**Background**

An integrator equips hydrographic survey ships and needs a towed side scan sonar vehicle, together with the cradle on which it travels on deck. Each goes to one named ship. The ship's armoured cable pulls the vehicle, powers it and carries its data. The integrator supplies the sonar heads and the winch. The maker is a small sheet-metal, welding and machining shop.

**Goals**

- Survey at up to 12 knots and down to 300 m (30 bar).
- Let the operator change the vehicle's depth with the winch standing still, while the body stays close to level. Hanging still from the cable, it should lie within 5° of level.
- Let the side beams be set anywhere from 8° to 18° below the horizontal.
- Give access to all electronics on board without lifting a pressure housing out.
- Bring the vehicle home by a second line if the main tow point is lost.

**Constraints**

- Three a year.
- Deck space 4.2 m long, 2.2 m wide and 1.7 m high, vehicle and cradle together. Mass together at most 1,400 kg.
- Deck truck with forks at 660 mm centres.
- The cable gives 200 V DC and 250 W over two conductors and an earth, plus one fibre. Its grip takes a 3/4 inch bow shackle. Allow for snatches of twice the steady pull.
- Heads supplied: two side transducers, each 2,664 mm long and 20 kg, with thirteen M8 threads at 200 mm pitch in the back; four curved gap-filling heads; two scatterometers of 320 × 190 × 48 mm; an echo sounder and an altimeter.
- Each side transducer takes pings of 600 W for 1 ms.
- Salt water, and storage on an open deck.
- Price aim €150,000 without the sonar heads.
- No moulds or press tools can be paid back at this volume. The lathe cannot take work 2 m long.

## Design

**What 12 knots does to the vehicle**

At 12 knots (6.17 m/s) the flow pressure is ½ × 1,025 × 6.17² = 19.5 kPa. That sizes everything that steers. The 2.2 m width limit leaves a wing 1,932 mm over its tips with a chord of 547 mm, about 1.06 m². At a lift coefficient near 0.8 it pulls down with 16 kN. I estimate the cable pull at 21 kN, so a snatch is 42 kN.

**Decisions**

1. **Tow point directly above the wing.** Depth could be set with the winch and a fixed depressor, but the winch must stand still. So the whole wing turns, from 3° nose up to 12° nose down. Towing from the nose would let 16 kN act 1.64 m behind the cable and pitch the body with 26 kN m. With lug and spar both 1,640 mm behind the nose, the wing's pull goes straight up into the cable.

2. **Two slim housings beside a spine.** One large tube on the centreline would block the wing's lever, which hangs 300 mm below the spar. Two tubes of 166 mm, 260 mm apart, leave 94 mm between them. Two 7.94 mm spine plates stand there, 60 mm apart inside, and carry tow point, wing, actuators and tail stays.

3. **Stainless tubes, sealed at the ends only.** Aluminium would save about 130 kg on the pair, but beside a stainless frame it would be the metal that corrodes, at the seals. Titanium avoids that, and the price aim rules it out. Seamless 316 it is.
   - At 30 bar the hoop stress at the seal land is 3 × 83/10.1 = 25 MPa. The 12.5 mm wall is there for the twelve M5 screws in each end face.
   - Should a leak trap 30 bar inside, each screw sees 50 kN/12/14.2 mm² = 294 MPa. A relief valve opens at 0.7 bar. What stays below that can still push the cap out with 50 kN × 0.7/30 = 1.2 kN, so the valve's purge port is opened before the cap's screws.
   - The tube is too long for the lathe, so a piloted head bores the ends and the lands are ground.

4. **Electronics on a drawer.** A chassis hangs on the fore cap and meets the aft cap through a blind-mate connector. With the nose off, the fore plugs pulled and the fore cap unscrewed it draws out forward together with the cap, and the housing stays banded down. Capacitors feed the 600 W pings; each takes only 0.6 J, so the cable supplies the average.

5. **Wing structure.** The spar is a 76 mm stainless tube with a 9.9 mm wall. With 8 kN on each half, 468 mm outside the bearing's middle, it bends at 124 MPa; with 10 kN on one half, at 155 MPa. Ribs and skins are aluminium: 1.87 m² of 3.04 mm skin weighs 15 kg, against 45 kg in stainless. Stainless leading edges take the knocks.

6. **Wing drive.** The spar lies 10 mm behind the quarter chord, so the flow asks 16 kN × 10 mm = 160 N m. Under an uneven load the two bushes carry 37 kN between them, and friction adds 37 kN × 0.2 × 38 mm = 280 N m. A 3,000 N actuator on the 300 mm lever gives about 840 N m at the worse end, with 5% kept back. Its self-locking screw holds the wing without power.

7. **A ring tail with a trim flap on top.** Separate fins would stand out as cantilevers and catch lines. A hexagonal ring of 4.76 mm aluminium panels has no free tips and is braced by three stays, and its lower panels give the scatterometers their view. The flap sits in the top panel, above the body's wake.
   - An estimated 4.4 kN at 1.44 m behind the tow point gives 6.3 kN m, against about 5 needed in a full dive.
   - The flap's own 1.6 kN acts about 25 mm behind its shaft at full trim: 40 N m, against 67 N m from its drive.

8. **Side arrays that the frame cannot stretch.** Each transducer lies in a folded stainless tray that turns on end pivots. Only the fore frame locates the tray lengthwise; the aft pivot and a middle steady slide 5 mm either way. An M8 screw in an arc slot clamps the tilt, and the slot's ends stop it at 7° and 20°.

9. **Tow point and second line.** A 7 t bow shackle, 3/4 inch to suit the cable's grip, hangs in a 25.4 mm lug. A snatch is 61% of its rating and gives 42 kN/((60 − 28) × 25.4) = 52 MPa beside the lug's eye. A hinged arm only guides the cable's plug end clear of the wing. The safety rope, 10 mm HMPE, is spliced round a 32 mm bar behind the wing's bearings.

10. **Fairings without moulds.** Glass laminate needs a mould and many hours for each piece. ASA sheet, formed hot and trimmed, suits three a year and the price.

11. **A mild steel cradle.** It never goes under water, so painted S235 replaces stainless for cost. Pine planks with rubber mats carry the skids, which have 9 mm of play a side and bevels that lead them in. Two ratchet straps hold the vehicle; the rating they need on a rolling deck is still to be worked out.

**Cables and bought parts**

The tow jumper runs along the spine to an oil-filled junction box behind the wing; one link goes from there to each aft cap. Each housing has eight wet-mate connectors, and a plug fits only sockets that are wired like its own. Inside, the 200 V, converter output, motor and projector wires run along one lip of the chassis, and most signals with the boards' low-voltage supply along the other. Actuators, connectors, converters, modems, compasses, beacon, shackle, bands, anodes, service stands and fasteners are bought; the integrator supplies the sonar heads.

**Making**

- Frame, saddles, trays and tail decks: sawn and laser-cut stainless, folded where needed, TIG-welded in a jig.
- Cradle: laser-cut sides and folded trestles, sawn tube, MAG-welded and painted.
- Wing bearings, seat and tow arm: milled stainless. Caps, headed pins and flanged bushes: turned.
- Tail panels, wing skins and chassis: laser-cut aluminium, bent or rolled where they are not flat.
- Curved-array inserts and the centre piece of the leading edge: printed ASA.

**Assembly and service**

1. Weld and paint the cradle, then plank it.
2. Weld the frame; add skids, anodes, liners and sounders.
3. Hang the side arrays and curved arrays.
4. Fit tow arm, wing bearings and lever; pass the spar through; fit the actuators.
5. Load and close the housings, sling them in from the sides and band them down.
6. Fit the lower tail and the wet cables, then ballast, fairings and upper tail.
7. Slide the ribs onto the spar and screw on the skins.
8. Lower the vehicle onto the cradle and strap it down.

The wing actuator slides aft and drops out between the rails with the housings in place, once the vehicle is raised off the cradle. As hands go under it there, it must rest on a pair of stands, each rated for at least 545 + 110 = 655 kg, not hang from a hoist. These are bought steel trestles, 500 mm high, which go with each vehicle as loose kit and are kept in the ship's store. Both skids rest on each, one stand 1,075 mm and the other 2,855 mm behind the nose. The centre of weight, under the tow point, then lies between them, and the actuator has its way out between 2,130 and 2,565 mm. The hoist stays hooked on, just slack, to catch the vehicle should it tip. The stands are set on the deck clear of the cradle, and used only in harbour, as nothing but friction keeps the skids on them. They are not in the model yet, and must get stops that hold the skids both ways.

**Check against the brief**

| Target | Verdict |
|---|---|
| 12 knots | To be tested; the wing and cable forces are estimates |
| 300 m | To be tested; the hoop stress at the seal lands is 25 MPa |
| Depth control, level body | To be tested; the flap has about a quarter in hand |
| Hangs within 5° of level | To be tested; twelve nose plates trim it, about 0.8° each |
| Beams 8° to 18° | Met, 7° to 20° |
| Access to electronics | Met only with room ahead: the chassis through the nose, the junction box from above, behind the wing. The chassis needs 1.3 m free ahead of the cradle, more than the 4.2 m leaves; the integrator has yet to confirm it |
| Second line | To be tested; a 42 kN snatch bends the bar at 98 MPa if its welded ends hold it stiffly, and at 196 MPa if they do not, against a yield of about 200 MPa; those welds must be calculated first |
| Deck space | Met: 3.79 × 1.93 × 1.47 m, or 1.53 m high with the flap up |
| 1,400 kg | 1,075 kg estimated; the vehicle may come out some 110 kg over its 545 kg share. To be weighed |
| Forks at 660 mm | Met, pockets 310 × 70 mm inside |
| 200 V, 250 W | Budgeted at 250 W, with nothing in hand; to be measured. If it runs over, the two 50 W actuators must take turns |
| Snatch at twice the pull | To be tested; shackle and lug hold it, but the spine and its welds must be worked out before release |
| Heads supplied | Met for the side transducers, 2,664 mm in 2,676 mm trays with thirteen M8 screws each, and for the scatterometers' outline. The brief sizes no others, so their seats await the integrator's drawings; the curved ones are glued in |
| Pings of 600 W | To be tested on the finished transmitter |
| Salt water, open deck | To be tested; the zinc anodes wear and must be renewed. 316 can pit under seals and bands, so the anodes' reach there must be checked |
| No moulds or press tools | Met; the nose needs only a plain former |
| €150,000 | Not costed, which must be done before release; tube material, formed fairings and mild steel cradle serve it |

The weakest point is a stalled wing. With its force at 35% of the chord it would ask 710 N m plus friction, more than the drive gives. The screw would hold the wing, but the drive could not turn it further nose down until the ship slows. This stays open: the wing actuator must give about 3,550 N, or the control must stop the dive short of the stall. It can still end the stall: the force acts behind the spar and presses the trailing edge down, so toward nose up the flow helps with 710 N m against 280 N m of friction.

design.py (build123d, millimetres) builds the pieces and their assembly, and ends with product, the parts list, where each made piece names the folder of its shop programs. Its other words: bodies: what moves as one, the first standing still; joins: how the copies of a body hold; joints: a tree, each at 0 in the pose drawn; after: joints that move first; holds_by: the pair that keeps a setting, or hand, or load; loose: taken away before the rest moves; stops: copies that meet at the end of a range; loops: pins that close a linkage; cables: drawn only; order: each copy with the way it comes from, and how far; show: about six seconds of the product at work; slack: loose by nature, but captive; yearly: how many are made in a year; spec: the ratings, loads, sizes and flows of such a product; drives: what moves each axis; harnesses: wires and cables with their ends, holds and runs, cut to length. Part 1 of 5:

FILE: design.py
"""Towed long-range side scan sonar on its deck cradle.

The nose points to -y. Heights on the vehicle count from the underside of its rails, lengths from the face of its nose.
"""
import cmath
import functools
import math

from build123d import *


def sin(degrees):
    return math.sin(math.radians(degrees))


def cos(degrees):
    return math.cos(math.radians(degrees))


def tan(degrees):
    return math.tan(math.radians(degrees))


SIDES = (-1, 1)  # starboard, port
X, Y, Z = Vector(1, 0, 0), Vector(0, 1, 0), Vector(0, 0, 1)
FROM_BELOW = (Align.CENTER, Align.CENTER, Align.MIN)
FROM_ABOVE = (Align.CENTER, Align.CENTER, Align.MAX)

# Stock plate, and standard fasteners
THIN, MEDIUM, PLATE, THICK, HEAVY, SLAB, INCH = 4.76, 7.94, 9.53, 12.7, 15.88, 19.05, 25.4
PITCH = {3: 0.5, 4: 0.7, 5: 0.8, 6: 1.0, 8: 1.25, 10: 1.5, 12: 1.75, 12.7: 1.27, 16: 2.0, 20: 2.5, 22: 2.5}
TAP_DRILL = {3: 2.5, 4: 3.3, 5: 4.2, 6: 5.0, 8: 6.8, 10: 8.5, 12: 10.2, 12.7: 11.5, 16: 14.0, 20: 17.5}
CLEAR = {3: 3.4, 4: 4.5, 5: 5.5, 6: 6.6, 8: 9.0, 10: 11.0, 12: 13.5}
FLATS = {4: 7, 6: 10, 8: 13, 10: 16, 12: 18, 16: 24, 20: 30, 22: 32}
CAP_HEAD = {3: (5.5, 2.5), 4: (7, 3), 5: (8.5, 4), 6: (10, 5), 8: (13, 6), 10: (16, 8), 12: (18, 10)}  # across, key
BUTTON_HEAD = {3: (5.7, 1.65), 4: (7.6, 2.2), 5: (9.5, 2.75), 6: (10.5, 3.3), 8: (14, 4.4)}  # across, high
SMALL_KEY = {3: 2, 4: 2.5, 5: 3, 6: 4, 8: 5, 10: 6}
HEX_HEAD = {10: 6.4, 20: 12.5}
LARGE_WASHER = {10: (10.5, 30, 2.5), 12: (13, 37, 3), 16: (17, 50, 3)}  # ISO 7093: bore, across, thick
FORK_END = {10: (10.2, 20, 12, 18), 12: (13, 25, 14, 20)}  # jaw, width over it, nose, neck; as in DIN 71752 the jaw is 2 threads deep, and the pin 4 from the end
DOWEL_D, DOWEL_L, DOWEL_SLIP = 8, 24, 8.03
HEAD_COLLAR = 1  # stays round under the flats of a turned pin
PIN_FLOAT = 0.8  # rolled plate runs over its size, so a pin's nut seats on a shoulder this far beyond its plates
EDGE_BREAK = 0.3  # on the cut edges of handled pieces that are too long to tumble
SINK = 2.24  # a countersunk head, in thread diameters

# Cradle
CRADLE_L, CRADLE_W, CRADLE_Y = 3660, 1120, 1670
BEARER, BEARER_L, BEARER_Y, PILOT = 100, 1260, 1590, (4.2, 42)
CRADLE_TOP, SIDE_T = 475, 6.35
CRADLE_IN = CRADLE_W / 2 - SIDE_T
STRINGER, STRINGER_WALL = 70, 4
SILL_W, SILL_T = 70, 10
SILL_X = CRADLE_IN - SILL_W / 2
BEAM, BEAM_WALL, BEAM_Z, BEAM_HOLE_X, BEAM_HOLE = 100, 5, (245, 425), 410, 38
FORK_W, FORK_H, FORK_WALL, FORK_Y = 320, 80, 5, 330
FORK_Z = BEARER + SILL_T + FORK_H / 2
EYE_R, EYE_HOLE, EYE_OUT, EYE_Z, EYE_PITCH, END_EYE_PITCH = 27, 28, 37, 439, 308, 320
SIDE_EYES = (-5, -4, -3, -1, 0, 1, 3, 4, 5)
TRESTLES, TRESTLE_PITCH, TRESTLE_H, TRESTLE_FOOT, TRESTLE_FLANGE = 8, 498, 135, 1030, 80
TRESTLE_Y = [(k - (TRESTLES - 1) / 2) * TRESTLE_PITCH for k in range(TRESTLES)]
TRESTLE_PATH = [(-TRESTLE_FLANGE / 2, 0), (-TRESTLE_FLANGE / 2, TRESTLE_H - PLATE / 2, 12 + PLATE / 2), (TRESTLE_FLANGE / 2, TRESTLE_H - PLATE / 2)]
PLANK_L, PLANK_W, PLANK_T, PLANK_IN = 3590, 300, 38, 118
PLANK_OUT = PLANK_IN + PLANK_W
REBATE_W, REBATE_D = 55, 13
MAT_W, MAT_L, MAT_T = 52, 2900, 3
PLANK_SCREWS_X, REBATE_SCREW_X, PLANK_RECESS = (268, 382), 145, 2
PLANK_TOP = CRADLE_TOP + TRESTLE_H + PLANK_T
STRAP_W, STRAP_T, HOOK_WIRE, HOOK_L, RATCHET_X, ANCHOR_X, ANCHOR_LOOP_R = 25, 1.5, 8, 70, 46, 80, 4.1
LASHINGS = ((-1, 28), (1, 215))  # the eye that each is hooked in, and how far aft of it the strap crosses the spine

# Frame
RAIL, RAIL_WALL, RAIL_X, FRAME_FRONT, FRAME_REAR = 60, 4, 160, 145, 3255
FRAME_L, FRAME_MID = FRAME_REAR - FRAME_FRONT, (FRAME_FRONT + FRAME_REAR) / 2
RAIL_IN = RAIL_X - RAIL / 2
SKID_IN, SKID_OUT, SKID_T, SKID_BEVEL, SKID_X, SKID_RECESS = RAIL_IN, 164, 12, (12, 10), 143, 1  # 9 of play a side in the rebates; the bevels lead in from 21 aside
SKID_SCREWS = [k * 375 for k in range(-4, 5)]
KEEL = PLANK_TOP - REBATE_D + MAT_T + SKID_T  # the vehicle's zero above the deck
FLOOR_Z, END_FRAME_X, END_FRAME_Z, TAIL_FRAME = 8, 214, 130, 2855
SPINE_IN, SPINE_FOOT, SPINE_TOP, SPINE_FRONT = 30, 90, 215, 500
SPINE_OUT = SPINE_IN + MEDIUM
SADDLE_Y = (545, 1075, 1470, 1890, 2095)
SADDLE_SIDE = [(158, RAIL), (169, 132), (190, 142), (190, 160)]  # clears the array at full tilt
SADDLE_TOP, LINER_T, LINER_W, LINER_ARC = 186, 3, 30, (-62, 40)  # an unbanded housing stays in up to 40 degrees of heel
CABLE_WAY_Z, CABLE_WAY, DRAIN = 46, (180, 40), (80, 40)
ANODE_X, ANODE_Z, ANODE_D, ANODE_T = 85, 62, 70, 20
BRIDGE_L, BRIDGE_Z = 44, SPINE_TOP + THICK
TIE_HOLE, TIE_BAR = 14, 10  # cable ties go round the bar beside a hole
TOP_TIES, FOOT_TIES, PYLON_TIES, PYLON_TIE_Z, FRAME_TIE, EAR_TIE = (2100, 2420), (2970, 3110), (1600, 1730, 1900), 256, (68, 105), (2500, 245)
KEEPER_Y, KEEPER_W, KEEPER_TOP = CRADLE_Y + LASHINGS[1][0] * EYE_PITCH + LASHINGS[1][1] - STRAP_W / 2 - 0.5, 25, 320  # the aft strap bears on its rear edge
ROPE_D, ROPE_BAR, ROPE_BAR_D, ROPE_EAR = 10, (1950, 455), 32, 35  # with the vehicle hanging on it, the rope passes 16 degrees above the tail
SOUNDER_PLATE = (190, 470)  # from, to
SOUNDERS = {"echo": (275, 140, 50), "altimeter": (405, 80, 28)}  # y, diameter, radius of the screws
SOUNDER_Z, SOUNDER_H, GLAND_D, GLAND_L = RAIL - RAIL_WALL - THIN, 44, 16, 18

# Pressure housings
TUBE_D, TUBE_WALL, TUBE_X, TUBE_Z, TUBE_FRONT, TUBE_REAR = 166, 12.5, 130, 222, 470, 2530
TUBE_R, BORE = TUBE_D / 2, TUBE_D - 2 * TUBE_WALL
LAND_D, LAND_L, MOUTH_D, MOUTH_L = 145.8, 45, 149, 4  # the seal land, bored 2.4 a side out of the raw tube and ground, and its lead-in, wider than the fitted O-ring
CAP_FLANGE, CAP_SPIGOT, CAP_PLAY, CAP_SCREWS, CAP_SCREW_R = 12, 40, 0.1, 12, 78  # should the relief valve stick, 30 bar from within is 294 MPa in the screws
RING_BORE, CORD, GLAND_DEPTH, GROOVE_W, GROOVES = 136, 5.33, 4.3, 7.2, (12, 25)  # O-ring AS568-356, squeezed 19%
PORT, PORT_DEPTH, PORTS = 12.7, 15, ((-44, 2), (-20, 38), (20, 38), (44, 2), (0, 0))  # 1/2-20 UNF for wet-mate bulkhead connectors
SOCKET_L, SOCKET_TAIL, PLUG_SEAT, PLUG_L = 28, CAP_FLANGE + CAP_SPIGOT + 12, 14, 50
SMALL_SHELL, LARGE_SHELL = 16, 20  # the locking sleeve's thread; only the 200 V link has the large one
LUG_D, LUG_H, LUG_TAPER, LUG_PLAY, LUG_Y = 16, 14, (4, 7), 0.5, SADDLE_Y[3]
RING_D, RING_CHAMFER, RING_WINDOW, RING_FLAT, RING_BOLTS = 138, 2, 124, -30, ((-22, -50), (22, -50))
CHASSIS_W, CHASSIS_T, CHASSIS_LIP, CHASSIS_FRONT, CHASSIS_REAR, CHASSIS_SCREW_X = 112, 3.04, 28, TUBE_FRONT + CAP_SPIGOT + 0.5, 2395, 9
RING_Y = (TUBE_FRONT + CAP_SPIGOT + HEAVY / 2, 1560, 2355)
PROBE_Y, PROBE_L, PROBE_HEAD = {-1: 620, 1: 2325}, 39.5, 8  # their tips hang 4 above the bottom of the bore, and a quarter of a litre wets them
CHASSIS_PATH = [(s * (CHASSIS_W - CHASSIS_T) / 2, z, r) for s, z, r in
                ((-1, CHASSIS_LIP, 0), (-1, CHASSIS_T / 2, 3.2 + CHASSIS_T / 2), (1, CHASSIS_T / 2, 3.2 + CHASSIS_T / 2), (1, CHASSIS_LIP, 0))]
DOCK_W, DOCK_H, DOCK_L, DOCK_GAP, DOCK_INSERT = 66, 36, 18, 2, (40, 24, 12)  # the chassis' drawer connector; its insert: wide, high, long
DOCK_X, DOCK_SCREW_Z, DOCK_GUIDE_Z, DOCK_GUIDE, DOCK_FOOT_X = 27, 10, -8, (6, 19), 40  # guide pins: across, long
DOCK_BACK = CHASSIS_REAR + DOCK_GAP + DOCK_L
LOOM_PITCH, LOOM_HOLE, LOOM_HOLE_Z = 130, 6.5, 20
LOOM_TIES = [600 + k * LOOM_PITCH for k in range(14)]
BOARD_L, BOARD_W, BOARD_T, STANDOFF_D, STANDOFF_L = 160, 80, 1.6, 4.2, 10
BOARD_HOLES = [(x, y) for x in (-74, 74) for y in (-34, 34)]
BOARD_Y = {"Receiver board": 740, "Transmitter board": 990, "Control board": 1380, "Supply board": 1730}
UNITS = {"Compass": (1180, 60, 45, 24), "Telemetry modem": (1940, 100, 70, 28), "Power converter": (2150, 117, 61, 26)}  # y, long, wide, high
UNIT_EAR, UNIT_FOOT = 14, 3
EARTH_AT, EARTH_STUD_L, LUG_T = (18, 2255), 12, 0.8
UNIT_SOCKETS = {"Compass": ((18, "XH", 4),), "Telemetry modem": ((-36, "XH", 4), (36, "XH", 2)), "Power converter": ((-44, "VH", 2), (44, "VH", 3))}  # y, JST series, pins
JST = {"XH": (2.5, 4.8, 5.7, 5), "VH": (3.96, 3.94, 8.5, 7)}  # the plug's pitch, length beyond its pins, width, and how far it goes in
BAND_W, BAND_T, BAND_AHEAD, BAND_PIN, BAND_PIN_D, BAND_PIN_L = 19, 0.8, 26, (142, 108), 22, 48  # 4 kN in the band: 125 MPa in the pin, 1.6 on the liner

# Side arrays
ARRAY_X, ARRAY_Z, ARRAY_DEEP, ARRAY_HIGH, TRAY_T, TRAY_LIP = 194, 98, 42, 58, 2.66, 10
ARRAY_TILT, TILT_RANGE, CLAMP_R = 10, (7, 20), 52
ARRAY_FLOAT, FLOATING_L = 5, 20  # the fore frame alone locates an array; aft pivot and steady slide on long shoulders, 5 either way
ARRAY_FRONT = FRAME_FRONT + 2 * PLATE
ARRAY_L = TAIL_FRAME - ARRAY_FLOAT - PLATE - ARRAY_FRONT
ARRAY_Y = ARRAY_FRONT + ARRAY_L / 2
ARRAY_SCREWS = [k * 200 for k in range(-6, 7)]
ARRAY_SLOT = 13  # the middle screw locates a transducer in its tray; the others have slots, 2.5 either way
ARRAY_LEADS = {"array": 235, "projector": 195}  # y of the glands
PIVOT_D, PIVOT_L, STEADY_R, STEADY_DROP, STEADY_Y = 10, 12, 85, 12, SADDLE_Y[2]
TRAY_BACK = -ARRAY_DEEP / 2
TRAY_PATH = [(u, s * (ARRAY_HIGH - TRAY_T) / 2, r) for u, s, r in
             ((TRAY_LIP, 1, 0), (TRAY_BACK + TRAY_T / 2, 1, 3 + TRAY_T / 2), (TRAY_BACK + TRAY_T / 2, -1, 3 + TRAY_T / 2), (TRAY_LIP, -1, 0))]
FILLER_W, FILLER_H, FILLER_L, FILLER_Y, FILLER_SCREWS = 40, 60, 356, 3062, (-140, 140)

# Curved arrays, fore and aft
HORN_X, HORN_Z, HORN_W, HORN_Y = 60, 290, 132, 74
HORN_IN, HORN_WEB, HORN_OUT, HORN_FACE, INSERT_ARC, INSERT_AT = 244, 254, 270, 277, 37.5, 20
INSERT_GROOVES, INSERT_RIM = ((-46, 11, 4), (0, 72, 6), (46, 11, 4)), 1.5  # y, wide, deep; they end so many degrees under the top
YOKE_X, YOKE_FRONT, YOKE_H, YOKE_BEND = 120, 4, 135, 12
YOKE_PATH = [(s * (YOKE_X - MEDIUM / 2), y, r) for s, y, r in
             ((-1, FRAME_FRONT, 0), (-1, YOKE_FRONT + MEDIUM / 2, YOKE_BEND + MEDIUM / 2), (1, YOKE_FRONT + MEDIUM / 2, YOKE_BEND + MEDIUM / 2), (1, FRAME_FRONT, 0))]
HORN_ROOT = YOKE_X + PLATE - HORN_X  # from the centre of the arc
WEB_ARC = 73.5
HORN_SCREWS, HORN_LEAD_Z, HORN_LEAD_HOLE = [(y, z) for y in (-40, 40) for z in (12, 118)], 32, 28

# Trim ballast in the nose: it brings the centre of weight under the tow lug, in air and in water
SHELF_FRONT, SHELF_W = YOKE_FRONT + MEDIUM, 56
BALLAST_Y, BALLAST_W, BALLAST_L, BALLAST_PLATES, BALLAST_RODS, BALLAST_ROD_L = 81, 88, 124, 12, (-18, 18), 282  # rods and nose have room for plates 8% over
WIDE_BALLAST_W, WIDE_PLATES = 108, 8  # these lie below the way of the fore caps, which draw out past the others

# Fairings
FAIRING_X, FAIRING_FOOT, FAIRING_TOP, FAIRING_R, FAIRING_T, DRAFT = 226, 140, 316, 85, 4, 3
NOSE_L, TONGUE_X, TONGUE_R = 590, 137, 52
TONGUE_SCREWS, WASHER_T = [(x, 20) for x in (-82, -40, 40, 82)], 1.6
TRANSOM_SCREWS = [(s * x, z) for s in SIDES for x, z in ((82, 20), (82, 110), (40, 110))]
COWL_FRONT, COWL_STEP, COWL_STEP_Z, COWL_REAR = 2385, 2420, 258, 2850
COWL_SLOT_W, COWL_SLOT_END = 180, 2700
POST_Y, POST_Z = (365, 2570, 2790), 182
TAB_X, TAB_Y, TAB_L, TAB_W, TAB_T, TAB_SCREWS, BOSS_Y, BOSS_D = TUBE_X, 572, 116, 36, 6.35, (528, 562), 615, 20
REST_Y, REST_W, REST_BAR, REST_T, REST_STEM, REST_L = 178, 164, 36, 22, 66, 200
REST_LUGS = ((-23, 50, 130, 30), (23, 100, 200, 35))  # x, from, to, high
REST_LUG_W, REST_SCREWS = 20, ((-60, 18), (60, 18), (0, 170))
HANDLE_D, HANDLE_L, HANDLE_OUT, HANDLE_Z, HANDLE_X, HANDLE_POST_D, HANDLE_SEAT, HANDLE_HOLE = 20, 148, 87, 13, 61, 15, 6, 14
HANDLE_COUNTERBORE = (9.5, 6)
TRANSOM_X, TRANSOM_TOP, TRANSOM_T = 195, 335, PLATE  # 70 MPa under its drag at 12 knots
TAG_HOLE = 14  # for tag lines

# Beacon: s counts back from its face, h up from its axis
BEACON_Y, BEACON_Z, BEACON_TILT = 560, 447, 20
BEACON_HEAD_D, BEACON_HEAD_L, BEACON_D, BEACON_L, BEACON_FACE_D = 98, 80, 78, 440, 78
BEACON_BANDS, HOSE_W, HOSE_T, HOSE_SLOT_H = (130, 265, 378), 13, 0.8, -50
PERCH_TOP, PERCH_FOOT, PERCH_S = -30, -118, (84, 410)
BEACON_BOLTS = ((625, 328, 10), (850, 238, 8))  # y, z, thread

# Tow arm
TOW_Y, TOW_Z, TOW_PIN_D, TOW_BUSH_D, TOW_FLANGE = 1450, 272, 25, 32, 4
ARM_L, ARM_W = 370, 60
INLET_AT, INLET_Z, INLET_L, INLET_W, INLET_SCREWS = 185, -16, 50, 26, (-15, 15)  # the tow cable plugs in here, 119 behind the shackle's ear
SHACKLE_HOLE = 25  # takes the 7/8 inch pin of a 3/4 inch shackle, RR-C-271
TOW_CHEEK, TOW_SEAT_Z, TOW_PLAY = (1412, 1504, 322), 218, 0.6  # from, to, top
TOW_FOOT_Y, TOW_FOOT_L, TOW_BOLTS = sum(TOW_CHEEK[:2]) / 2, 146, [(x, y) for x in (-21, 21) for y in (-60, 60)]
TOW_STOP_D, TOW_STOP_Z, BUFFER_Y, BUFFER_D, BUFFER_H, BUFFER_STUD = 20, 307, 1100, 40, 20, 25
BUFFER_Z = TOW_Z - ARM_W / 2 - BUFFER_H

# Wing: chordwise places count aft from the spar
SPAR_Y, SPAR_Z, SPAR_D, SPAR_WALL = 1640, 421, 76, 9.9  # ground from 3 inch tube; 124 MPa at 16 kN of wing force
WING_POSE, WING_DIVE = 3, 12  # nose up as it lies on deck; nose down at most
WING_ROOT, NOSE_RIB_X, RIB_FIRST, RIB_PITCH, RIBS = 57, 68, 100, 212, 5
RIB_X = [RIB_FIRST + k * RIB_PITCH for k in range(RIBS)]
SCREWED_RIBS = RIB_X[1:-1]  # the spar has no hole at the root, where it is bent most
WING_TIP = RIB_X[-1] + HEAVY / 2
SKIN_T, GUARD_T, BOND = 3.04, 1.52, 0.1
NOSE_CENTRE, NOSE_R, NOSE_SLOPE, SHOULDER, SHOULDER_R, TRAILING = -97, 47, 20, -45, 150, 400
NOSE_APEX = NOSE_CENTRE - NOSE_R / sin(NOSE_SLOPE)
SHOULDER_Z = (SHOULDER - NOSE_APEX) * tan(NOSE_SLOPE)
HEM, HEM_R, HEM_ROW, RIVET_D, SKIN_GAP = 26, 30, 10, 4, 2  # the skins are riveted together on a flat trailing edge
SKIN_SLOPE = math.degrees(math.atan((SHOULDER_Z - SKIN_T / 2) / (TRAILING - HEM - SHOULDER)))
SKIN_SCREWS, VENT_D, VENT_AT = (130, 260), 6, 50  # down the slope from the shoulder; at most 700 N of suction on a screw
BAR_ANODE, BAR_ANODE_GRIP, ANODE_RIBS = (25, 160, 12), 6, RIB_X[1::2]
GUARD_R, GUARD_LAP, GUARD_ROW = NOSE_R + (SKIN_T + GUARD_T) / 2, 33, 23
STITCH_X = [x + RIB_PITCH * k / 3 for x in RIB_X[:-1] for k in (1, 2)]
RIVETS, RIVET_PITCH = 7, 140
RIVET_X = [RIB_FIRST + k * RIVET_PITCH for k in range(RIVETS)]
RIB_END, NOSE_RIB_END, RIB_SEAT = 330, -78, 48
TIP_T, TIP_NOSE_R, TIP_H, TIP_SCREWS = 10, 53, 206, ((45, 28), (45, -28), (250, 12), (250, -12))
CENTRE_X, CENTRE_FRONT, CENTRE_REAR, CHEEK_FOOT, CHEEK_TOP = 50, 1562, 1830, 352, 483
CENTRE_BOLTS, CENTRE_DOWELS = (1587, 1700, 1808), (1615, 1780)
CHEEK_X = CENTRE_X - INCH / 2
PYLON_TOP = CHEEK_FOOT - INCH
SPAR_BUSH_D, SPAR_FLANGE_D, END_PLAY, SPAR_LEAD = 84, 96, 0.3, (0.35, 3)
SPAR_BOSS_D, SPAR_BOSS_L = 104, 38
CENTRE_NOSE_W, CENTRE_NOSE_SCREWS = 112, ((-CHEEK_X, 35), (CHEEK_X, -27))
WING_LEVER, WING_LEVER_T, WING_HUB_R, WING_HUB_FLAT, LEVER_TIP_R, LEVER_EYE, LEVER_MOUTH, CROSS_BOLT = 300, 18, 59, 57, 18, 14, 80, 12.1  # faced to thickness; 100 MPa beside the bolt at stall
BOLLARD_Y, BOLLARD_D, BOLLARD_H = 1760, 48, 40

# Tow point: a 3/4 inch bolt-type bow shackle, with the sizes of RR-C-271, on a fixed lug
HOIST_Y, HOIST_PIVOT_Z, HOIST_LUG_R, HOIST_LUG_FOOT, HOIST_BUSH_D, HOIST_FLANGE = 1640, 33, 30, 90, 28, 2.5
SHACKLE_PIN, SHACKLE_JAW, SHACKLE_EYE, BAIL_D, BAIL_R, BAIL_L, BAIL_DROOP = 22, 32, (46, 24), 19, 35, 56, 10  # eye: across, wide

# Actuators
RAM_D, RAM_FROM, RAM_TO, RAM_EYE_W, ROD_D, ROD_L, ROD_HOME, RAM_PIN, RAM_LEAD = 54, 22, 270, 57, 20, 220, 95, 12, 70
FORK_GAP, FORK_NEAR, FORK_PIN_L, FORK_FAR, FORK_DEEP = {"wing": 20, "trim": 11}, -20, 30, 26, 32
WING_RAM, TRIM_RAM = (2030, 122), (2830, 165)  # y and z of their fixed eyes; the wing actuator's pins draw out under the housings

# Tail
TAIL_FRONT, TAIL_CHORD = 2880, 380
TAIL_Y = TAIL_FRONT + TAIL_CHORD / 2
DECK_TOP = END_FRAME_Z + MEDIUM
TAIL_FOOT, TAIL_KNEE, TAIL_MID, TAIL_TOP = (60, DECK_TOP + THIN / 2), (150, DECK_TOP + THIN / 2), (470, 511), (281, 803)
TAIL_BEND, TAIL_GAP, JOINER_LEG, JOINER_ROW, COVER_T, COVER_BEND = 8 + THIN / 2, 5, 50, 34, 1.52, 3
TAIL_SCREWS, FOOT_SCREW_X, FOOT_SCREWS, FOOT_BAR_W = [k * 78 for k in range(-2, 3)], 124, (-168, -56, 56, 168), 38
MAST_D, MAST_Y, MAST_POST_TOP = 10, 3085, 305
STRAKE_D, STRAKE_PITCH, STRAKE_TURNS, STRAKE_Z = 3, 50, 8, 350
TOP_BEAM_L, TOP_BEAM_W, TOP_BEAM_Y, TOP_BEAM_SCREWS = 450, 70, 3068, (-205, -105, 105, 205)  # at most 160 MPa at full trim
STAY_D, STAY_TOP_Y, STAY_TOP_AT = 12, 2935, 70  # 2.4 kN at 12 knots and 5 degrees of sideslip, half of what buckles one
STAY_PIN, STAY_LUG_R, STAY_PLATE_L = Vector(60, 2500, 316), 16, 70
STAY_EYE_UP, STAY_EYE_D, STAY_COLLAR_D, STAY_COLLAR_T, STAY_STUD = 22, 26, 36, 5, 48
SCATTER_Y, SCATTER_W, SCATTER_AT, SCATTER_L, SCATTER_T = 3105, 190, 225, 320, 48
SCATTER_SCREWS, SCATTER_LEAD = [(a, y) for a in (-130, 60) for y in (-65, 65)], (110, -65)  # down the panel, aft

# Trim plane: a balanced flap in the tail's top, in clean flow; its push rod stands close behind the centre stay.
# At 12 knots it gives about 6.3 kN m, against 5 of the wing's upwash and the drag in a full dive
TRIM_Y, TRIM_SHAFT_D, TRIM_SHAFT_L, TRIM_FLAT, TRIM_RANGE = 3180, 25, 400, 10, 30
TRIM_Z = TAIL_TOP[1] - THIN / 2 - TRIM_FLAT
PLANE_LEAD, PLANE_TRAIL, PLANE_SPAN, PLANE_GAP, PLANE_SCREWS = -70, 160, 540, 4, (30, 95, 160)
NOTCH_W = TRIM_SHAFT_L + 5  # the shaft floats 0.5 either way between its blocks, and never reaches the panel
BLOCK_W, BLOCK_L, BLOCK_H, BLOCK_SCREWS, JOURNAL_D, JOURNAL_L = 19, 50, 24, (-16, 16), PIVOT_D, FLOATING_L
BLOCK_X = (TRIM_SHAFT_L + JOURNAL_L) / 2
TRIM_HORN, LINK_D, LINK_EYE, LINK_TIP_R, LINK_T = (-60, -10), 10, 12, 12, 9  # horn and bell crank are faced to this thickness
PUSH_ROD_D = 20  # its first mode in water, 125 Hz, is twice what it sheds at 12 knots
CRANK_ARM, CRANK_Z, CRANK_HUB_R, CRANK_SEAT, CRANK_PLAY = 80, 245, 22, 20, 1
LINK_Y = TRIM_Y + TRIM_HORN[0]
CRANK_Y = LINK_Y + CRANK_ARM

# Cable junction
JUNCTION_Y, JUNCTION_L, JUNCTION_W, JUNCTION_H, JUNCTION_FEET, JUNCTION_FOOT = 2300, 130, 72, 62, 84, 8
JUNCTION_LINKS, JUNCTION_INLET = {s: Vector(s * 18, JUNCTION_L / 2, 30) for s in SIDES}, Vector(-18, -JUNCTION_L / 2, 30)


# ---------------------------------------------------------------- Sketches and features that many pieces share

def stations(path, closed=False):
    """For each corner (u, v, radius) of a path: the points where its arc starts, is half done and ends, each with the normal to the left."""
    points, found = [complex(*p[:2]) for p in path], []
    for k, point in enumerate(points):
        before, after = point - points[k - 1], points[(k + 1) % len(points)] - point
        before = after if k == 0 and not closed else before
        before /= abs(before)
        radius = path[k][2] if len(path[k]) > 2 else 0
        if not radius:
            found.append([(point, before * 1j)])
            continue
        turn = cmath.phase(after / before)
        inward = math.copysign(radius, turn)
        centre = point - before * radius * math.tan(abs(turn) / 2) + inward * before * 1j
        normals = [before * 1j * cmath.rect(1, turn * share) for share in (0, 0.5, 1)]
        found.append([(centre - inward * normal, normal) for normal in normals])
    return found


def trace(path, offset=0.0, closed=False):
    """The lines and arcs of a path, shifted to its left by offset."""
    corners = [[Vector((p + offset * n).real, (p + offset * n).imag) for p, n in corner] for corner in stations(path, closed)]
    edges = []
    for k, corner in enumerate(corners):
        if (k or closed) and (corner[0] - corners[k - 1][-1]).length > 1e-6:
            edges.append(Edge.make_line(corners[k - 1][-1], corner[0]))
        if len(corner) == 3:
            edges.append(Edge.make_three_point_arc(*corner))
    return edges


def upward(edges):
    face = Face(Wire(edges))
    return face if face.normal_at().Z > 0 else -face


def outline(corners):
    """A polygon whose corners (u, v, radius) are rounded."""
    return upward(trace(corners, closed=True))


def both_sides(half):
    return [*half, *[(-p[0], *p[1:]) for p in reversed(half)]]


def strip(path, thickness):
    """The section of a sheet that is bent along this middle line."""
    left, right = trace(path, thickness / 2), trace(path, -thickness / 2)
    return upward([*left, Edge.make_line(left[-1] @ 1, right[-1] @ 1), *right, Edge.make_line(left[0] @ 0, right[0] @ 0)])


def belt(first, first_r, second, second_r):
    """The outline of a belt round two circles."""
    a, b = complex(*first), complex(*second)
    along = (b - a) / abs(b - a)
    left, right = (along * cmath.rect(1, s * math.acos((first_r - second_r) / abs(b - a))) for s in SIDES)
    p = [Vector(c.real, c.imag) for c in (a + first_r * left, a - first_r * along, a + first_r * right, b + second_r * right, b + second_r * along, b + second_r * left)]
    return upward([Edge.make_three_point_arc(*p[:3]), Edge.make_line(p[2], p[3]), Edge.make_three_point_arc(*p[3:]), Edge.make_line(p[5], p[0])])


def arc_path(radius, start, end, tail=0.0):
    """The middle line of a strip rolled about the origin from one angle to another, with a straight tail at each end."""
    half = (end - start) / 2
    a, b = cmath.rect(1, math.radians(start)), cmath.rect(1, math.radians(end))
    first, corner, last = a * (radius - 1j * tail), cmath.rect(radius / cos(half), math.radians(start + half)), b * (radius + 1j * tail)
    return [(first.real, first.imag), (corner.real, corner.imag, radius), (last.real, last.imag)]


def facing(at, way):
    return Plane(Vector(at), z_dir=Vector(way)).location


def drill(at, along, diameter, depth):
    with Locations(facing(at, along)):
        Cylinder(diameter / 2, depth, align=FROM_BELOW, mode=Mode.SUBTRACT)


def tap(at, along, size, depth):
    """A blind thread, drilled three pitches deeper."""
    drill(at, along, size, depth)
    drill(at, along, TAP_DRILL[size], depth + 3 * PITCH[size])


def countersink(at, along, size, depth, recess=0.0):
    drill(at, along, CLEAR[size], depth)
    rim = SINK * size / 2 + recess
    with Locations(facing(at, along)):
        Cone(rim, size / 2, rim - size / 2, align=FROM_BELOW, mode=Mode.SUBTRACT)


def mouths(piece, diameter):
    return piece.edges().filter_by(GeomType.CIRCLE).filter_by(lambda edge: math.isclose(2 * edge.radius, diameter, abs_tol=0.001))


def break_edges(sheet, thickness):
    """Chamfers both sides of a sheet's cut rims."""
    def across(edge):
        return edge.geom_type == GeomType.LINE and math.isclose(edge.length, thickness, abs_tol=0.001)

    rims = sheet.faces().filter_by(lambda face: len(face.edges().filter_by(across)) == 2)
    chamfer([edge for edge in rims.edges() if not across(edge)], EDGE_BREAK)


def turn(profile):
    """Revolves the half section (radius, z) about Z."""
    with BuildSketch(Plane.XZ) as section:
        Polygon(*profile, align=None)
    revolve(section.sketch, Axis.Z)


def sleeve(bore, outside, start, end, edge=0.5):
    """The half section of a ring or, without a bore, a pin, with its outer edges broken."""
    r = outside / 2
    return [(bore / 2, start), (r - edge, start), (r, start + edge), (r, end - edge), (r - edge, end), (bore / 2, end)]


def flanged(bore, seat, length, flange, thick):
    """The half section of a bush whose flange lies on z = 0."""
    return [(bore / 2, 0.5 - length), (bore / 2 + 0.5, -length), (seat / 2 - 0.5, -length), (seat / 2, 1 - length), (seat / 2, 0),
            (flange / 2, 0), (flange / 2, thick), (bore / 2, thick)]


def relief(root, start, end):
    """The groove that a thread runs out in."""
    with BuildSketch(Plane.XZ) as groove:
        with Locations((root / 2, start)):
            Rectangle(2, end - start, align=Align.MIN)
    revolve(groove.sketch, Axis.Z, mode=Mode.SUBTRACT)


def spanner_flats(across, start, end):
    with Locations(*[Rot(0, 0, turn) * Pos(0, across / 2, start) for turn in (0, 180)]):
        Box(across, across, end - start, align=(Align.CENTER, Align.MIN, Align.MIN), mode=Mode.SUBTRACT)


def box_tube(plane, wide, high, wall, length):
    with BuildSketch(plane) as section:
        RectangleRounded(wide, high, 2 * wall)
        RectangleRounded(wide - 2 * wall, high - 2 * wall, wall, mode=Mode.SUBTRACT)
    extrude(section.sketch, length / 2, both=True)


# ---------------------------------------------------------------- Cradle

def make_cradle_side():
    """Half of a side wall; two are butt-welded at the middle"""
    with BuildPart() as side:
        with BuildSketch(Plane.YZ):
            Rectangle(CRADLE_L / 2, CRADLE_TOP - BEARER, align=Align.MIN)
            with Locations((FORK_Y, FORK_Z - BEARER)):
                RectangleRounded(FORK_W - 2 * FORK_WALL, FORK_H - 2 * FORK_WALL, FORK_WALL, mode=Mode.SUBTRACT)
        extrude(amount=SIDE_T / 2, both=True)
        break_edges(side, SIDE_T)
    return side.part


def make_cradle_stringer():
    with BuildPart() as stringer:
        box_tube(Plane.XZ, STRINGER, STRINGER, STRINGER_WALL, CRADLE_L - 2 * BEAM)
        drill((0, 0, -STRINGER / 2), Z, 9, STRINGER_WALL)  # vent
    return stringer.part


def make_cradle_sill():
    with BuildPart() as sill:
        Box(SILL_W, CRADLE_L, SILL_T)
        chamfer(sill.faces().filter_by(Axis.Y).edges(), EDGE_BREAK)
        for s in SIDES:
            countersink((0, s * BEARER_Y, SILL_T / 2), -Z, 6, SILL_T, recess=6 - SINK * 3)
    return sill.part


def make_cradle_beam():
    with BuildPart() as beam:
        box_tube(Plane.YZ, BEAM, BEAM, BEAM_WALL, 2 * CRADLE_IN)
        for s in SIDES:
            drill((s * BEAM_HOLE_X, -BEAM / 2, 0), Y, BEAM_HOLE, BEAM_WALL)
        chamfer(mouths(beam, BEAM_HOLE).group_by(Axis.Y)[0], EDGE_BREAK)
    return beam.part


def make_fork_pocket():
    with BuildPart() as pocket:
        box_tube(Plane.YZ, FORK_W, FORK_H, FORK_WALL, 2 * CRADLE_IN)
    return pocket.part


def make_lashing_eye():
    with BuildPart() as eye:
        with BuildSketch(Plane.XZ):
            add(belt((-EYE_OUT, 0), EYE_R + 12, (EYE_OUT, 0), EYE_R))
            Rectangle(4 * EYE_R, 4 * EYE_R, align=(Align.MAX, Align.CENTER), mode=Mode.SUBTRACT)
            with Locations((EYE_OUT, 0)):
                Circle(EYE_HOLE / 2, mode=Mode.SUBTRACT)
        extrude(amount=THICK / 2, both=True)
    return eye.part


def make_trestle():
    with BuildPart() as trestle:
        with BuildSketch(Plane.YZ):
            add(strip(TRESTLE_PATH, PLATE))
        extrude(amount=TRESTLE_FOOT / 2, both=True)
        with BuildSketch(Plane.XZ):
            add(outline(both_sides([(TRESTLE_FOOT / 2, 0), (PLANK_OUT, TRESTLE_H - 22), (PLANK_OUT, TRESTLE_H)])))
        extrude(amount=TRESTLE_FLANGE, both=True, mode=Mode.INTERSECT)
        break_edges(trestle, PLATE)
        for s in SIDES:
            for x in PLANK_SCREWS_X:
                drill((s * x, 0, TRESTLE_H), -Z, 8, PLATE)
            drill((s * REBATE_SCREW_X, 0, TRESTLE_H), -Z, 11, PLATE)  # oversize, and its nut only snug: the plank swells and shrinks
    return trestle.part


# Where the screws enter the port plank, from the middle of the cradle at the plank's top
PLANK_SCREWS = [(x, y, 0) for x in PLANK_SCREWS_X for y in TRESTLE_Y]
REBATE_SCREWS = [(REBATE_SCREW_X, s * TRESTLE_Y[0], -REBATE_D) for s in SIDES]
PLANK_SECTION = [(PLANK_IN, -PLANK_T), (PLANK_OUT, -PLANK_T), (PLANK_OUT, 0), (PLANK_IN + REBATE_W, 0), (PLANK_IN + REBATE_W, -REBATE_D), (PLANK_IN, -REBATE_D)]


def make_plank():
    with BuildPart() as plank:
        with BuildSketch(Plane.XZ):
            Polygon(*PLANK_SECTION, align=None)
        extrude(amount=PLANK_L / 2, both=True)
        for at in PLANK_SCREWS + REBATE_SCREWS:
            countersink(at, -Z, 8, PLANK_T, PLANK_RECESS)
    return plank.part


def make_seat_mat():
    """Anti-slip rubber in the rebate: the lashed vehicle holds along the cradle."""
    with BuildPart() as mat:
        Box(MAT_W, MAT_L, MAT_T, align=FROM_BELOW)
    return mat.part


def make_bearer():
    with BuildPart() as bearer:
        Box(BEARER_L, BEARER, BEARER)
        for s in SIDES:
            drill((s * SILL_X, 0, BEARER / 2), -Z, *PILOT)
    return bearer.part


LASHING_X, LASHING_TOP = CRADLE_W / 2 + EYE_OUT, KEEL + TUBE_Z + TUBE_R + STRAP_T / 2 - EYE_Z  # from the eye
LASHING_TUBE, LASHING_R = complex(LASHING_X - TUBE_X, KEEL + TUBE_Z - EYE_Z), TUBE_R + STRAP_T / 2
LASHING_RISE = math.degrees(cmath.phase(LASHING_TUBE) + math.asin(LASHING_R / abs(LASHING_TUBE)))
LASHING_LEG = math.sqrt(abs(LASHING_TUBE) ** 2 - LASHING_R ** 2) - HOOK_L
LASHING_RUN = LASHING_LEG + LASHING_R * math.radians(LASHING_RISE) + TUBE_X - SPINE_OUT  # from the hook to the spine


def ratchet_place(skew):
    """Where the ratchet lies in the line of the port strap, from that strap's eye."""
    slant = skew / LASHING_RUN
    return Pos(RATCHET_X - LASHING_X, skew - slant * (RATCHET_X - SPINE_OUT), LASHING_TOP + STRAP_T / 2) * Rot(0, 0, -math.degrees(math.atan(slant)))


def make_lashing(skew, side):
    """One end of a ratchet strap, from its wire hook in the eye at the origin by the shortest way over a tube to the ratchet."""
    rise, slant, seat = LASHING_RISE, skew / LASHING_RUN, (EYE_HOLE - HOOK_WIRE) / 2 - 0.3
    spine = LASHING_X - SPINE_OUT
    anchor = ratchet_place(skew) * facing((ANCHOR_X - 1, 0, ANCHOR_LOOP_R + 0.3), Y)
    middle = [(0, 0), (HOOK_L * cos(rise), 0), ((HOOK_L + LASHING_LEG) * cos(rise), slant * LASHING_LEG), (LASHING_TUBE.real, skew - slant * (spine - LASHING_TUBE.real)),
              *([(-anchor.position.X, anchor.position.Y)] if side > 0 else [(spine, skew), (LASHING_X + RATCHET_X - slant * STRAP_W / 2 - 1, skew)])]
    with BuildPart() as lashing:
        with BuildSketch(Plane.XZ):
            add(strip([(HOOK_L * cos(rise), HOOK_L * sin(rise)), (LASHING_TOP / tan(rise), LASHING_TOP, LASHING_R), (middle[-1][0], LASHING_TOP)], STRAP_T))
        extrude(amount=skew + STRAP_W, both=True)
        with BuildSketch():
            Polygon(*[(x, y - STRAP_W / 2) for x, y in middle], *[(x, y + STRAP_W / 2) for x, y in reversed(middle)], align=None)
        extrude(amount=2 * LASHING_TOP, mode=Mode.INTERSECT)
        lean = Plane((0, 0, 0), x_dir=(cos(rise), 0, sin(rise)), z_dir=(-sin(rise), 0, cos(rise)))
        loop = lean * Wire(trace([(seat, -20, 8), (HOOK_L, -20, 7), (HOOK_L, 20, 7), (seat, 20, 8)], closed=True))
        with BuildSketch(Plane(lean.from_local_coords((seat, 0)), z_dir=Y)):
            Circle(HOOK_WIRE / 2)
        sweep(path=loop)
        if side > 0:
            mirror(about=Plane.YZ, mode=Mode.REPLACE)
            with BuildSketch(Plane(anchor)):
                Circle(ANCHOR_LOOP_R + STRAP_T)
                Circle(ANCHOR_LOOP_R, mode=Mode.SUBTRACT)
            extrude(amount=STRAP_W / 2, both=True)
    return lashing.part


def make_ratchet():
    """The port end is sewn in a loop round its anchor bolt; its drum takes up the starboard one."""
    with BuildPart() as ratchet:
        with BuildSketch(Plane.XZ):
            add(outline([(0, 0), (0, 50, 18), (45, 50, 18), (60, 20), (125, 16, 6), (125, 0)]))
            add(belt((22, 30), 16, (6, 112), 11))
        extrude(amount=STRAP_W / 2 + 5, both=True)
        with Locations((40, 0, 68)):
            Box(120, STRAP_W, 60, mode=Mode.SUBTRACT)
        with Locations(facing((ANCHOR_X - 1, 0, ANCHOR_LOOP_R + 0.3), Y)):
            Box(16, 16, STRAP_W + 1, mode=Mode.SUBTRACT)
            Cylinder(ANCHOR_LOOP_R - 0.1, STRAP_W + 18)
    return ratchet.part


# ---------------------------------------------------------------- Frame

def make_rail():
    with BuildPart() as rail:
        box_tube(Plane.XZ, RAIL, RAIL, RAIL_WALL, FRAME_L)
        for y in SKID_SCREWS:
            drill((SKID_X - RAIL_X, y, -RAIL / 2), Z, 4, RAIL_WALL)
    return rail.part


SKID_SECTION = [(SKID_IN, -SKID_T), (SKID_OUT - SKID_BEVEL[0], -SKID_T), (SKID_OUT, SKID_BEVEL[1] - SKID_T), (SKID_OUT, 0), (SKID_IN, 0)]


def make_skid():
    with BuildPart() as skid:
        with BuildSketch(Plane.XZ):
            Polygon(*SKID_SECTION, align=None)
        extrude(amount=FRAME_L / 2, both=True)
        for y in SKID_SCREWS:
            countersink((SKID_X, y, -SKID_T), Z, 4, SKID_T, recess=SKID_RECESS)
    return skid.part


def make_end_frame():
    """Carries the arrays' pivots; the ends of its arc slots limit their tilt."""
    overrun = math.degrees((CLEAR[8] - 8) / 2 / CLAMP_R)
    with BuildPart() as frame:
        with BuildSketch(Plane.XZ):
            add(outline(both_sides([(RAIL_IN, FLOOR_Z), (RAIL_IN, RAIL), (END_FRAME_X, RAIL, 6), (END_FRAME_X, END_FRAME_Z),
                                    (SPINE_OUT, END_FRAME_Z), (SPINE_OUT, SPINE_FOOT)])))
            for s in SIDES:
                with Locations((s * ARRAY_X, ARRAY_Z)):
                    Circle(10.1 / 2, mode=Mode.SUBTRACT)
                tilts = (TILT_RANGE[0] + overrun, sum(TILT_RANGE) / 2, TILT_RANGE[1] - overrun)
                arc = Edge.make_three_point_arc(*[(s * (ARRAY_X - CLAMP_R * cos(a)), ARRAY_Z + CLAMP_R * sin(a)) for a in tilts])
                SlotArc(arc, CLEAR[8], mode=Mode.SUBTRACT)
                with Locations(*both_sides([(FRAME_TIE[0] + s * (TIE_BAR + TIE_HOLE) / 2, FRAME_TIE[1])])):
                    Circle(TIE_HOLE / 2, mode=Mode.SUBTRACT)
            with Locations((0, CABLE_WAY_Z)):
                SlotOverall(*CABLE_WAY, mode=Mode.SUBTRACT)
        extrude(amount=PLATE / 2, both=True)
    return frame.part


def steady_pin(side, tilt):
    return side * (ARRAY_X - STEADY_R * cos(tilt - STEADY_DROP)), ARRAY_Z + STEADY_R * sin(tilt - STEADY_DROP)


def make_saddle():
    with BuildPart() as saddle:
        with BuildSketch(Plane.XZ):
            add(outline(both_sides([(RAIL_IN, FLOOR_Z), (RAIL_IN, RAIL), *SADDLE_SIDE, (TUBE_X, SADDLE_SIDE[-1][1]), (TUBE_X, SADDLE_TOP),
                                    (SPINE_OUT, SADDLE_TOP), (SPINE_OUT, SPINE_FOOT)])))
            with Locations(*both_sides([(TUBE_X, TUBE_Z)])):
                Circle(TUBE_R + LINER_T + THIN, mode=Mode.SUBTRACT)
            with Locations(*both_sides([BAND_PIN])):
                Circle(BAND_PIN_D / 2 + 0.15, mode=Mode.SUBTRACT)
            with Locations(*both_sides([(ANODE_X, ANODE_Z)])):
                Circle(8 / 2, mode=Mode.SUBTRACT)
            for s in SIDES:
                tilts = (TILT_RANGE[0] - 3, sum(TILT_RANGE) / 2, TILT_RANGE[1] + 3)
                SlotArc(Edge.make_three_point_arc(*[steady_pin(s, tilt) for tilt in tilts]), PIVOT_D + 0.6, mode=Mode.SUBTRACT)
            with Locations((0, CABLE_WAY_Z)):
                SlotOverall(*DRAIN, mode=Mode.SUBTRACT)
        extrude(amount=PLATE / 2, both=True)
    return saddle.part


LINER_PATH, SHOE_PATH = (arc_path(TUBE_R + out, LINER_ARC[0] - 90, LINER_ARC[1] - 90, tail=3) for out in (LINER_T / 2, LINER_T + THIN / 2))


def make_saddle_shoe():
    """Backs the liner over its whole width."""
    with BuildPart() as shoe:
        with BuildSketch(Plane.XZ):
            add(strip(SHOE_PATH, THIN))
        extrude(amount=LINER_W / 2, both=True)
    return shoe.part


def make_saddle_liner():
    with BuildPart() as liner:
        with BuildSketch(Plane.XZ):
            add(strip(LINER_PATH, LINER_T))
        extrude(amount=LINER_W / 2, both=True)
    return liner.part


def make_band_pin():
    with BuildPart() as pin:
        Cylinder(BAND_PIN_D / 2, BAND_PIN_L, align=FROM_BELOW)
    return pin.part


def make_tube_band():
    """A T-bolt band round the port tube, at the origin, and its pin."""
    pin = (BAND_PIN[0] - TUBE_X, BAND_PIN[1] - TUBE_Z)
    leaves = math.degrees(math.atan2(pin[1], pin[0]) + math.acos((TUBE_R - BAND_PIN_D / 2) / math.hypot(*pin)))
    out, down = Vector(cos(leaves), 0, sin(leaves)), Vector(sin(leaves), 0, -cos(leaves))
    with BuildPart() as band:
        with BuildSketch(Plane.XZ):
            add(belt((0, 0), TUBE_R + BAND_T, pin, BAND_PIN_D / 2 + BAND_T))
            add(belt((0, 0), TUBE_R, pin, BAND_PIN_D / 2), mode=Mode.SUBTRACT)
        extrude(amount=BAND_W / 2, both=True)
        bolt = out * (TUBE_R + 5.5)
        with Locations(facing(bolt + down * 4, Y), facing(bolt + down * 32, Y)):
            Cylinder(5, BAND_W)
        with Locations(facing(bolt + down * 20, down)):
            Cylinder(3, 52)
        with Locations(facing(bolt + down * 39, down)):
            Cylinder(4.2, 6)
    return band.part


def lever_pin(y, z, length, angle=0):
    return y + length * sin(angle), z - length * cos(angle)


def panel_point(corner, toward, along, y=0.0, out=THIN / 2):
    """A point so far along a tail panel from its corner, out from its middle plane, and the way out of the ring there."""
    start = Vector(corner[0], y, corner[1])
    way = Vector(toward[0] - corner[0], 0, toward[1] - corner[1]).normalized()
    normal = Vector(way.Z, 0, -way.X)
    normal = normal if normal.dot(start - Z * TAIL_MID[1]) > 0 else -normal
    return start + way * along + normal * out, normal


WING_PIN, TRIM_PIN = lever_pin(SPAR_Y, SPAR_Z, WING_LEVER, -WING_POSE), lever_pin(CRANK_Y, CRANK_Z, CRANK_ARM)
STAY_TOP, STAY_OUT = panel_point(TAIL_MID, TAIL_TOP, STAY_TOP_AT, STAY_TOP_Y, -THIN / 2 - STAY_EYE_UP)  # the port stay's upper pin
STAY_PLANE = Plane((0, STAY_PIN.Y, STAY_PIN.Z), x_dir=X, z_dir=X.cross(STAY_TOP - STAY_PIN))  # both side stays lie in it

def make_spine_plate():
    """One of two: ears for the beacon and the stays, the wing's pylon with the safety rope's ear, the aft strap's keeper and the centre stay's post."""
    (ear_y, ear_z, _), (perch_y, perch_z, _) = BEACON_BOLTS
    rope_y, rope_top = ROPE_BAR[0], ROPE_BAR[1] + ROPE_EAR
    stay_rear, stay_front = (STAY_PLANE.from_local_coords((0, y, -THICK / 2)) for y in (STAY_LUG_R, -STAY_PLATE_L))
    with BuildPart() as spine:
        with BuildSketch(Plane.YZ):
            add(outline([(SPINE_FRONT, SPINE_FOOT), (FRAME_REAR, SPINE_FOOT), (FRAME_REAR, SPINE_TOP, 20), (CRANK_Y, MAST_POST_TOP, 20),
                         (MAST_Y - 35, MAST_POST_TOP, 8), (MAST_Y - 80, SPINE_TOP, 20),
                         (stay_rear.Y + 25, SPINE_TOP, 15), (stay_rear.Y, stay_rear.Z), (stay_front.Y, stay_front.Z), (stay_front.Y, SPINE_TOP, 10),
                         (KEEPER_Y, SPINE_TOP, 8), (KEEPER_Y, KEEPER_TOP, 5), (KEEPER_Y - KEEPER_W, KEEPER_TOP, 10), (KEEPER_Y - 2 * KEEPER_W, SPINE_TOP, 10),
                         (rope_y + 2 * ROPE_EAR, SPINE_TOP, 25), (rope_y + ROPE_EAR, rope_top, ROPE_EAR), (rope_y - ROPE_EAR, rope_top, ROPE_EAR),
                         (CENTRE_REAR + 20, PYLON_TOP, 20), (CENTRE_FRONT + 5, PYLON_TOP), (CENTRE_FRONT - 15, SPINE_TOP, 15),
                         (perch_y + 70, SPINE_TOP, 20), (perch_y + 20, perch_z + 22, 15), (ear_y + 80, perch_z + 22, 20),
                         (ear_y + 22, ear_z + 22, 15), (ear_y - 22, ear_z + 22, 15), (ear_y - 35, SPINE_TOP, 20), (SPINE_FRONT, SPINE_TOP, 20)]))
            for y, z, size in BEACON_BOLTS:
                with Locations((y, z)):
                    Circle(CLEAR[size] / 2, mode=Mode.SUBTRACT)
            with Locations(WING_RAM, TRIM_RAM, (CRANK_Y, CRANK_Z)):
                Circle(RAM_PIN / 2 + 0.1, mode=Mode.SUBTRACT)
            for at, radius in ((WING_PIN, 12), (TRIM_PIN, 15), ((LINK_Y, CRANK_Z), 15)):  # the forks' screws go in here
                with Locations(at):
                    Circle(radius, mode=Mode.SUBTRACT)
            with Locations(ROPE_BAR):
                Circle(ROPE_BAR_D / 2 + 0.15, mode=Mode.SUBTRACT)
            with Locations(*[(y, SPINE_TOP - TIE_BAR - TIE_HOLE / 2) for y in TOP_TIES], *[(y, SPINE_FOOT + TIE_BAR + TIE_HOLE / 2) for y in FOOT_TIES],
                           *[(y, z + s * (TIE_BAR + TIE_HOLE) / 2) for y, z in (EAR_TIE, *[(y, PYLON_TIE_Z) for y in PYLON_TIES]) for s in SIDES]):
                Circle(TIE_HOLE / 2, mode=Mode.SUBTRACT)
            with Locations(*[(y, 145) for y in (700, 930, 1240, JUNCTION_Y)], (3040, 165)):
                SlotOverall(170, 56, mode=Mode.SUBTRACT)
            with Locations((BUFFER_Y, BUFFER_Z - THICK)):
                RectangleRounded(BRIDGE_L + 30, 30, 5, align=(Align.CENTER, Align.MIN), mode=Mode.SUBTRACT)
        extrude(amount=MEDIUM / 2, both=True)
        break_edges(spine, MEDIUM)
    return spine.part


def make_rope_bar():
    """The safety rope's eye is spliced round it."""
    with BuildPart() as bar:
        Cylinder(ROPE_BAR_D / 2, 2 * SPINE_OUT)
    return bar.part


def make_stay_plate():
    with BuildPart() as plate:
        with BuildSketch():
            SlotCenterToCenter(2 * STAY_PIN.X, 2 * STAY_LUG_R)
            add(outline(both_sides([(SPINE_OUT + 5, -STAY_PLATE_L, 3), (STAY_PIN.X + 10, 0)])))
            with Locations(*both_sides([(STAY_PIN.X, 0)])):
                Circle(STAY_D / 2 + 0.1, mode=Mode.SUBTRACT)
        extrude(amount=THICK / 2, both=True)
    return plate.part


def make_bridge():
    with BuildPart() as bridge:
        with BuildSketch():
            RectangleRounded(2 * SPINE_OUT - 6, BRIDGE_L, 3)
            Circle(10 / 2, mode=Mode.SUBTRACT)
        extrude(amount=THICK)
    return bridge.part


def make_yoke():
    """Closes the frame at each end, and carries the curved arrays and the nose or the transom."""
    with BuildPart() as yoke:
        with BuildSketch():
            add(strip(YOKE_PATH, MEDIUM))
        extrude(amount=YOKE_H)
        for x, z in sorted({*TONGUE_SCREWS, *TRANSOM_SCREWS}):
            drill((x, YOKE_FRONT, z), Y, 6, MEDIUM)
        for s in SIDES:
            drill((s * HANDLE_X, YOKE_FRONT, HANDLE_Z), Y, HANDLE_HOLE, MEDIUM)
            drill((s * YOKE_X, HORN_Y, HORN_LEAD_Z), -s * X, HORN_LEAD_HOLE, MEDIUM)
            for y, z in HORN_SCREWS:
                drill((s * YOKE_X, HORN_Y + y, z), -s * X, 8, MEDIUM)
    return yoke.part


def make_ballast_shelf():
    with BuildPart() as shelf:
        with BuildSketch():
            with Locations((0, SHELF_FRONT - BALLAST_Y)):
                Rectangle(SHELF_W, FRAME_FRONT - SHELF_FRONT, align=(Align.CENTER, Align.MIN))
            with Locations(*[(0, y) for y in BALLAST_RODS]):
                Circle(12 / 2, mode=Mode.SUBTRACT)
        extrude(amount=THICK)
    return shelf.part


def make_ballast_plate(width):
    """Each is worth about 0.8 degrees of pitch."""
    with BuildPart() as plate:
        with BuildSketch():
            RectangleRounded(width, BALLAST_L, 8)
            with Locations(*[(0, y) for y in BALLAST_RODS]):
                Circle(CLEAR[12] / 2, mode=Mode.SUBTRACT)
        extrude(amount=SLAB)
    return plate.part


def make_ballast_rod():
    with BuildPart() as rod:
        turn(sleeve(0, 12, -BALLAST_ROD_L, 0))
    return rod.part


def make_tail_deck():
    with BuildPart() as deck:
        with BuildSketch():
            with Locations((SPINE_OUT, TAIL_FRAME - TAIL_Y)):
                Rectangle(END_FRAME_X - SPINE_OUT, FRAME_REAR - TAIL_FRAME, align=Align.MIN)
            with Locations(*[(FOOT_SCREW_X, y) for y in FOOT_SCREWS]):
                Circle(8 / 2, mode=Mode.SUBTRACT)
            with Locations(*[(ARRAY_X, FILLER_Y + y - TAIL_Y) for y in FILLER_SCREWS]):
                Circle(CLEAR[8] / 2, mode=Mode.SUBTRACT)
        extrude(amount=MEDIUM / 2, both=True)
        break_edges(deck, MEDIUM)
    return deck.part


def flank(z, inset=0.0):
    """Half the width of the fairings at this height."""
    return FAIRING_X - (z - FAIRING_FOOT) * tan(DRAFT) - inset / cos(DRAFT)


def flank_screw(side, y, inset=0.0):
    """Where a fairing's side screw bears, and the way out."""
    out = Vector(side * cos(DRAFT), 0, sin(DRAFT))
    return Vector(side * flank(POST_Z), y, POST_Z) - out * inset, out


def make_fairing_post():
    """Hollowed, so that a cap and the chassis come out past it."""
    low, high = POST_Z - 32, POST_Z + 10
    with BuildPart() as post:
        with BuildSketch(Plane.XZ):
            add(outline([(RAIL_IN + 8, RAIL), SADDLE_SIDE[0], (172, 135, 5), (flank(low, FAIRING_T), low, 8), (flank(high, FAIRING_T), high), (RAIL_IN + 8, high)]))
            with Locations((TUBE_X, TUBE_Z)):
                Circle(TUBE_R + 2, mode=Mode.SUBTRACT)
        extrude(amount=PLATE / 2, both=True)
        at, out = flank_screw(1, 0, FAIRING_T)
        tap(at, -out, 5, 10)
    return post.part


def sounder_screws(name):
    y, _, radius = SOUNDERS[name]
    return [(radius * cos(a), y + radius * sin(a)) for a in (90, 210, 330)]


def make_sounder_plate():
    with BuildPart() as plate:
        with BuildSketch():
            with Locations((0, sum(SOUNDER_PLATE) / 2)):
                Rectangle(2 * RAIL_IN, SOUNDER_PLATE[1] - SOUNDER_PLATE[0])
            for name, (y, _, _) in SOUNDERS.items():
                with Locations((0, y)):
                    Circle(GLAND_D, mode=Mode.SUBTRACT)
                with Locations(*sounder_screws(name)):
                    Circle(CLEAR[6] / 2, mode=Mode.SUBTRACT)
        extrude(amount=THIN)
    return plate.part


def make_sounder(name):
    y, diameter, _ = SOUNDERS[name]
    with BuildPart() as sounder:
        turn(sleeve(0, diameter, -SOUNDER_H, 0, 3))
        Cylinder(GLAND_D / 2, GLAND_L, align=FROM_BELOW)
        for sx, sy in sounder_screws(name):
            drill((sx, sy - y, 0), -Z, 6, 14)
    return sounder.part


def make_anode():
    with BuildPart() as anode:
        turn([(4.5, 0), (ANODE_D / 2, 0), (ANODE_D / 2 - 6, ANODE_T), (11, ANODE_T), (10, 10), (4.5, 10)])
    return anode.part


# ---------------------------------------------------------------- Pressure housings

def land(end):
    """The half section (radius, y) of one end of a tube: the lead-in, the seal land, and the step that leads the guide rings in."""
    y = TUBE_REAR if end > 0 else TUBE_FRONT
    return [(MOUTH_D / 2, y), (LAND_D / 2, y - end * MOUTH_L), (LAND_D / 2, y - end * LAND_L), (BORE / 2, y - end * (LAND_L + (LAND_D - BORE) / 2))]


CAP_SCREW_PITCH = 360 / (CAP_SCREWS + 1)  # the top place stays empty, so a cap and its half of the dock fit one way only
CAP_SCREW_AT = [(CAP_SCREW_R * sin(k * CAP_SCREW_PITCH), CAP_SCREW_R * cos(k * CAP_SCREW_PITCH)) for k in range(1, CAP_SCREWS + 1)]


def make_pressure_tube():
    """One length of cold-drawn seamless tube. Nothing pierces its wall, and nothing is welded near its lands."""
    with BuildPart() as tube:
        with BuildSketch():
            Polygon((TUBE_R, TUBE_FRONT), (TUBE_R, TUBE_REAR), *land(1), *reversed(land(-1)), align=None)
        revolve(axis=Axis.Y)
        for x, z in CAP_SCREW_AT:
            tap((x, TUBE_FRONT, z), Y, 5, 15)
            tap((x, TUBE_REAR, z), -Y, 5, 15)
    return tube.part


STOP_LUG = [(0, 0), (LUG_D / 2, 0), (LUG_D / 2, LUG_H - LUG_TAPER[1]), (LUG_D / 2 - LUG_TAPER[0], LUG_H), (0, LUG_H)]


def make_stop_lug():
    """Two under each tube straddle a saddle's shoe, and hold the housing lengthwise."""
    with BuildPart() as lug:
        turn(STOP_LUG)
    return lug.part


CAP_SEAL_R, GROOVE_R = (LAND_D - CAP_PLAY) / 2, LAND_D / 2 - GLAND_DEPTH
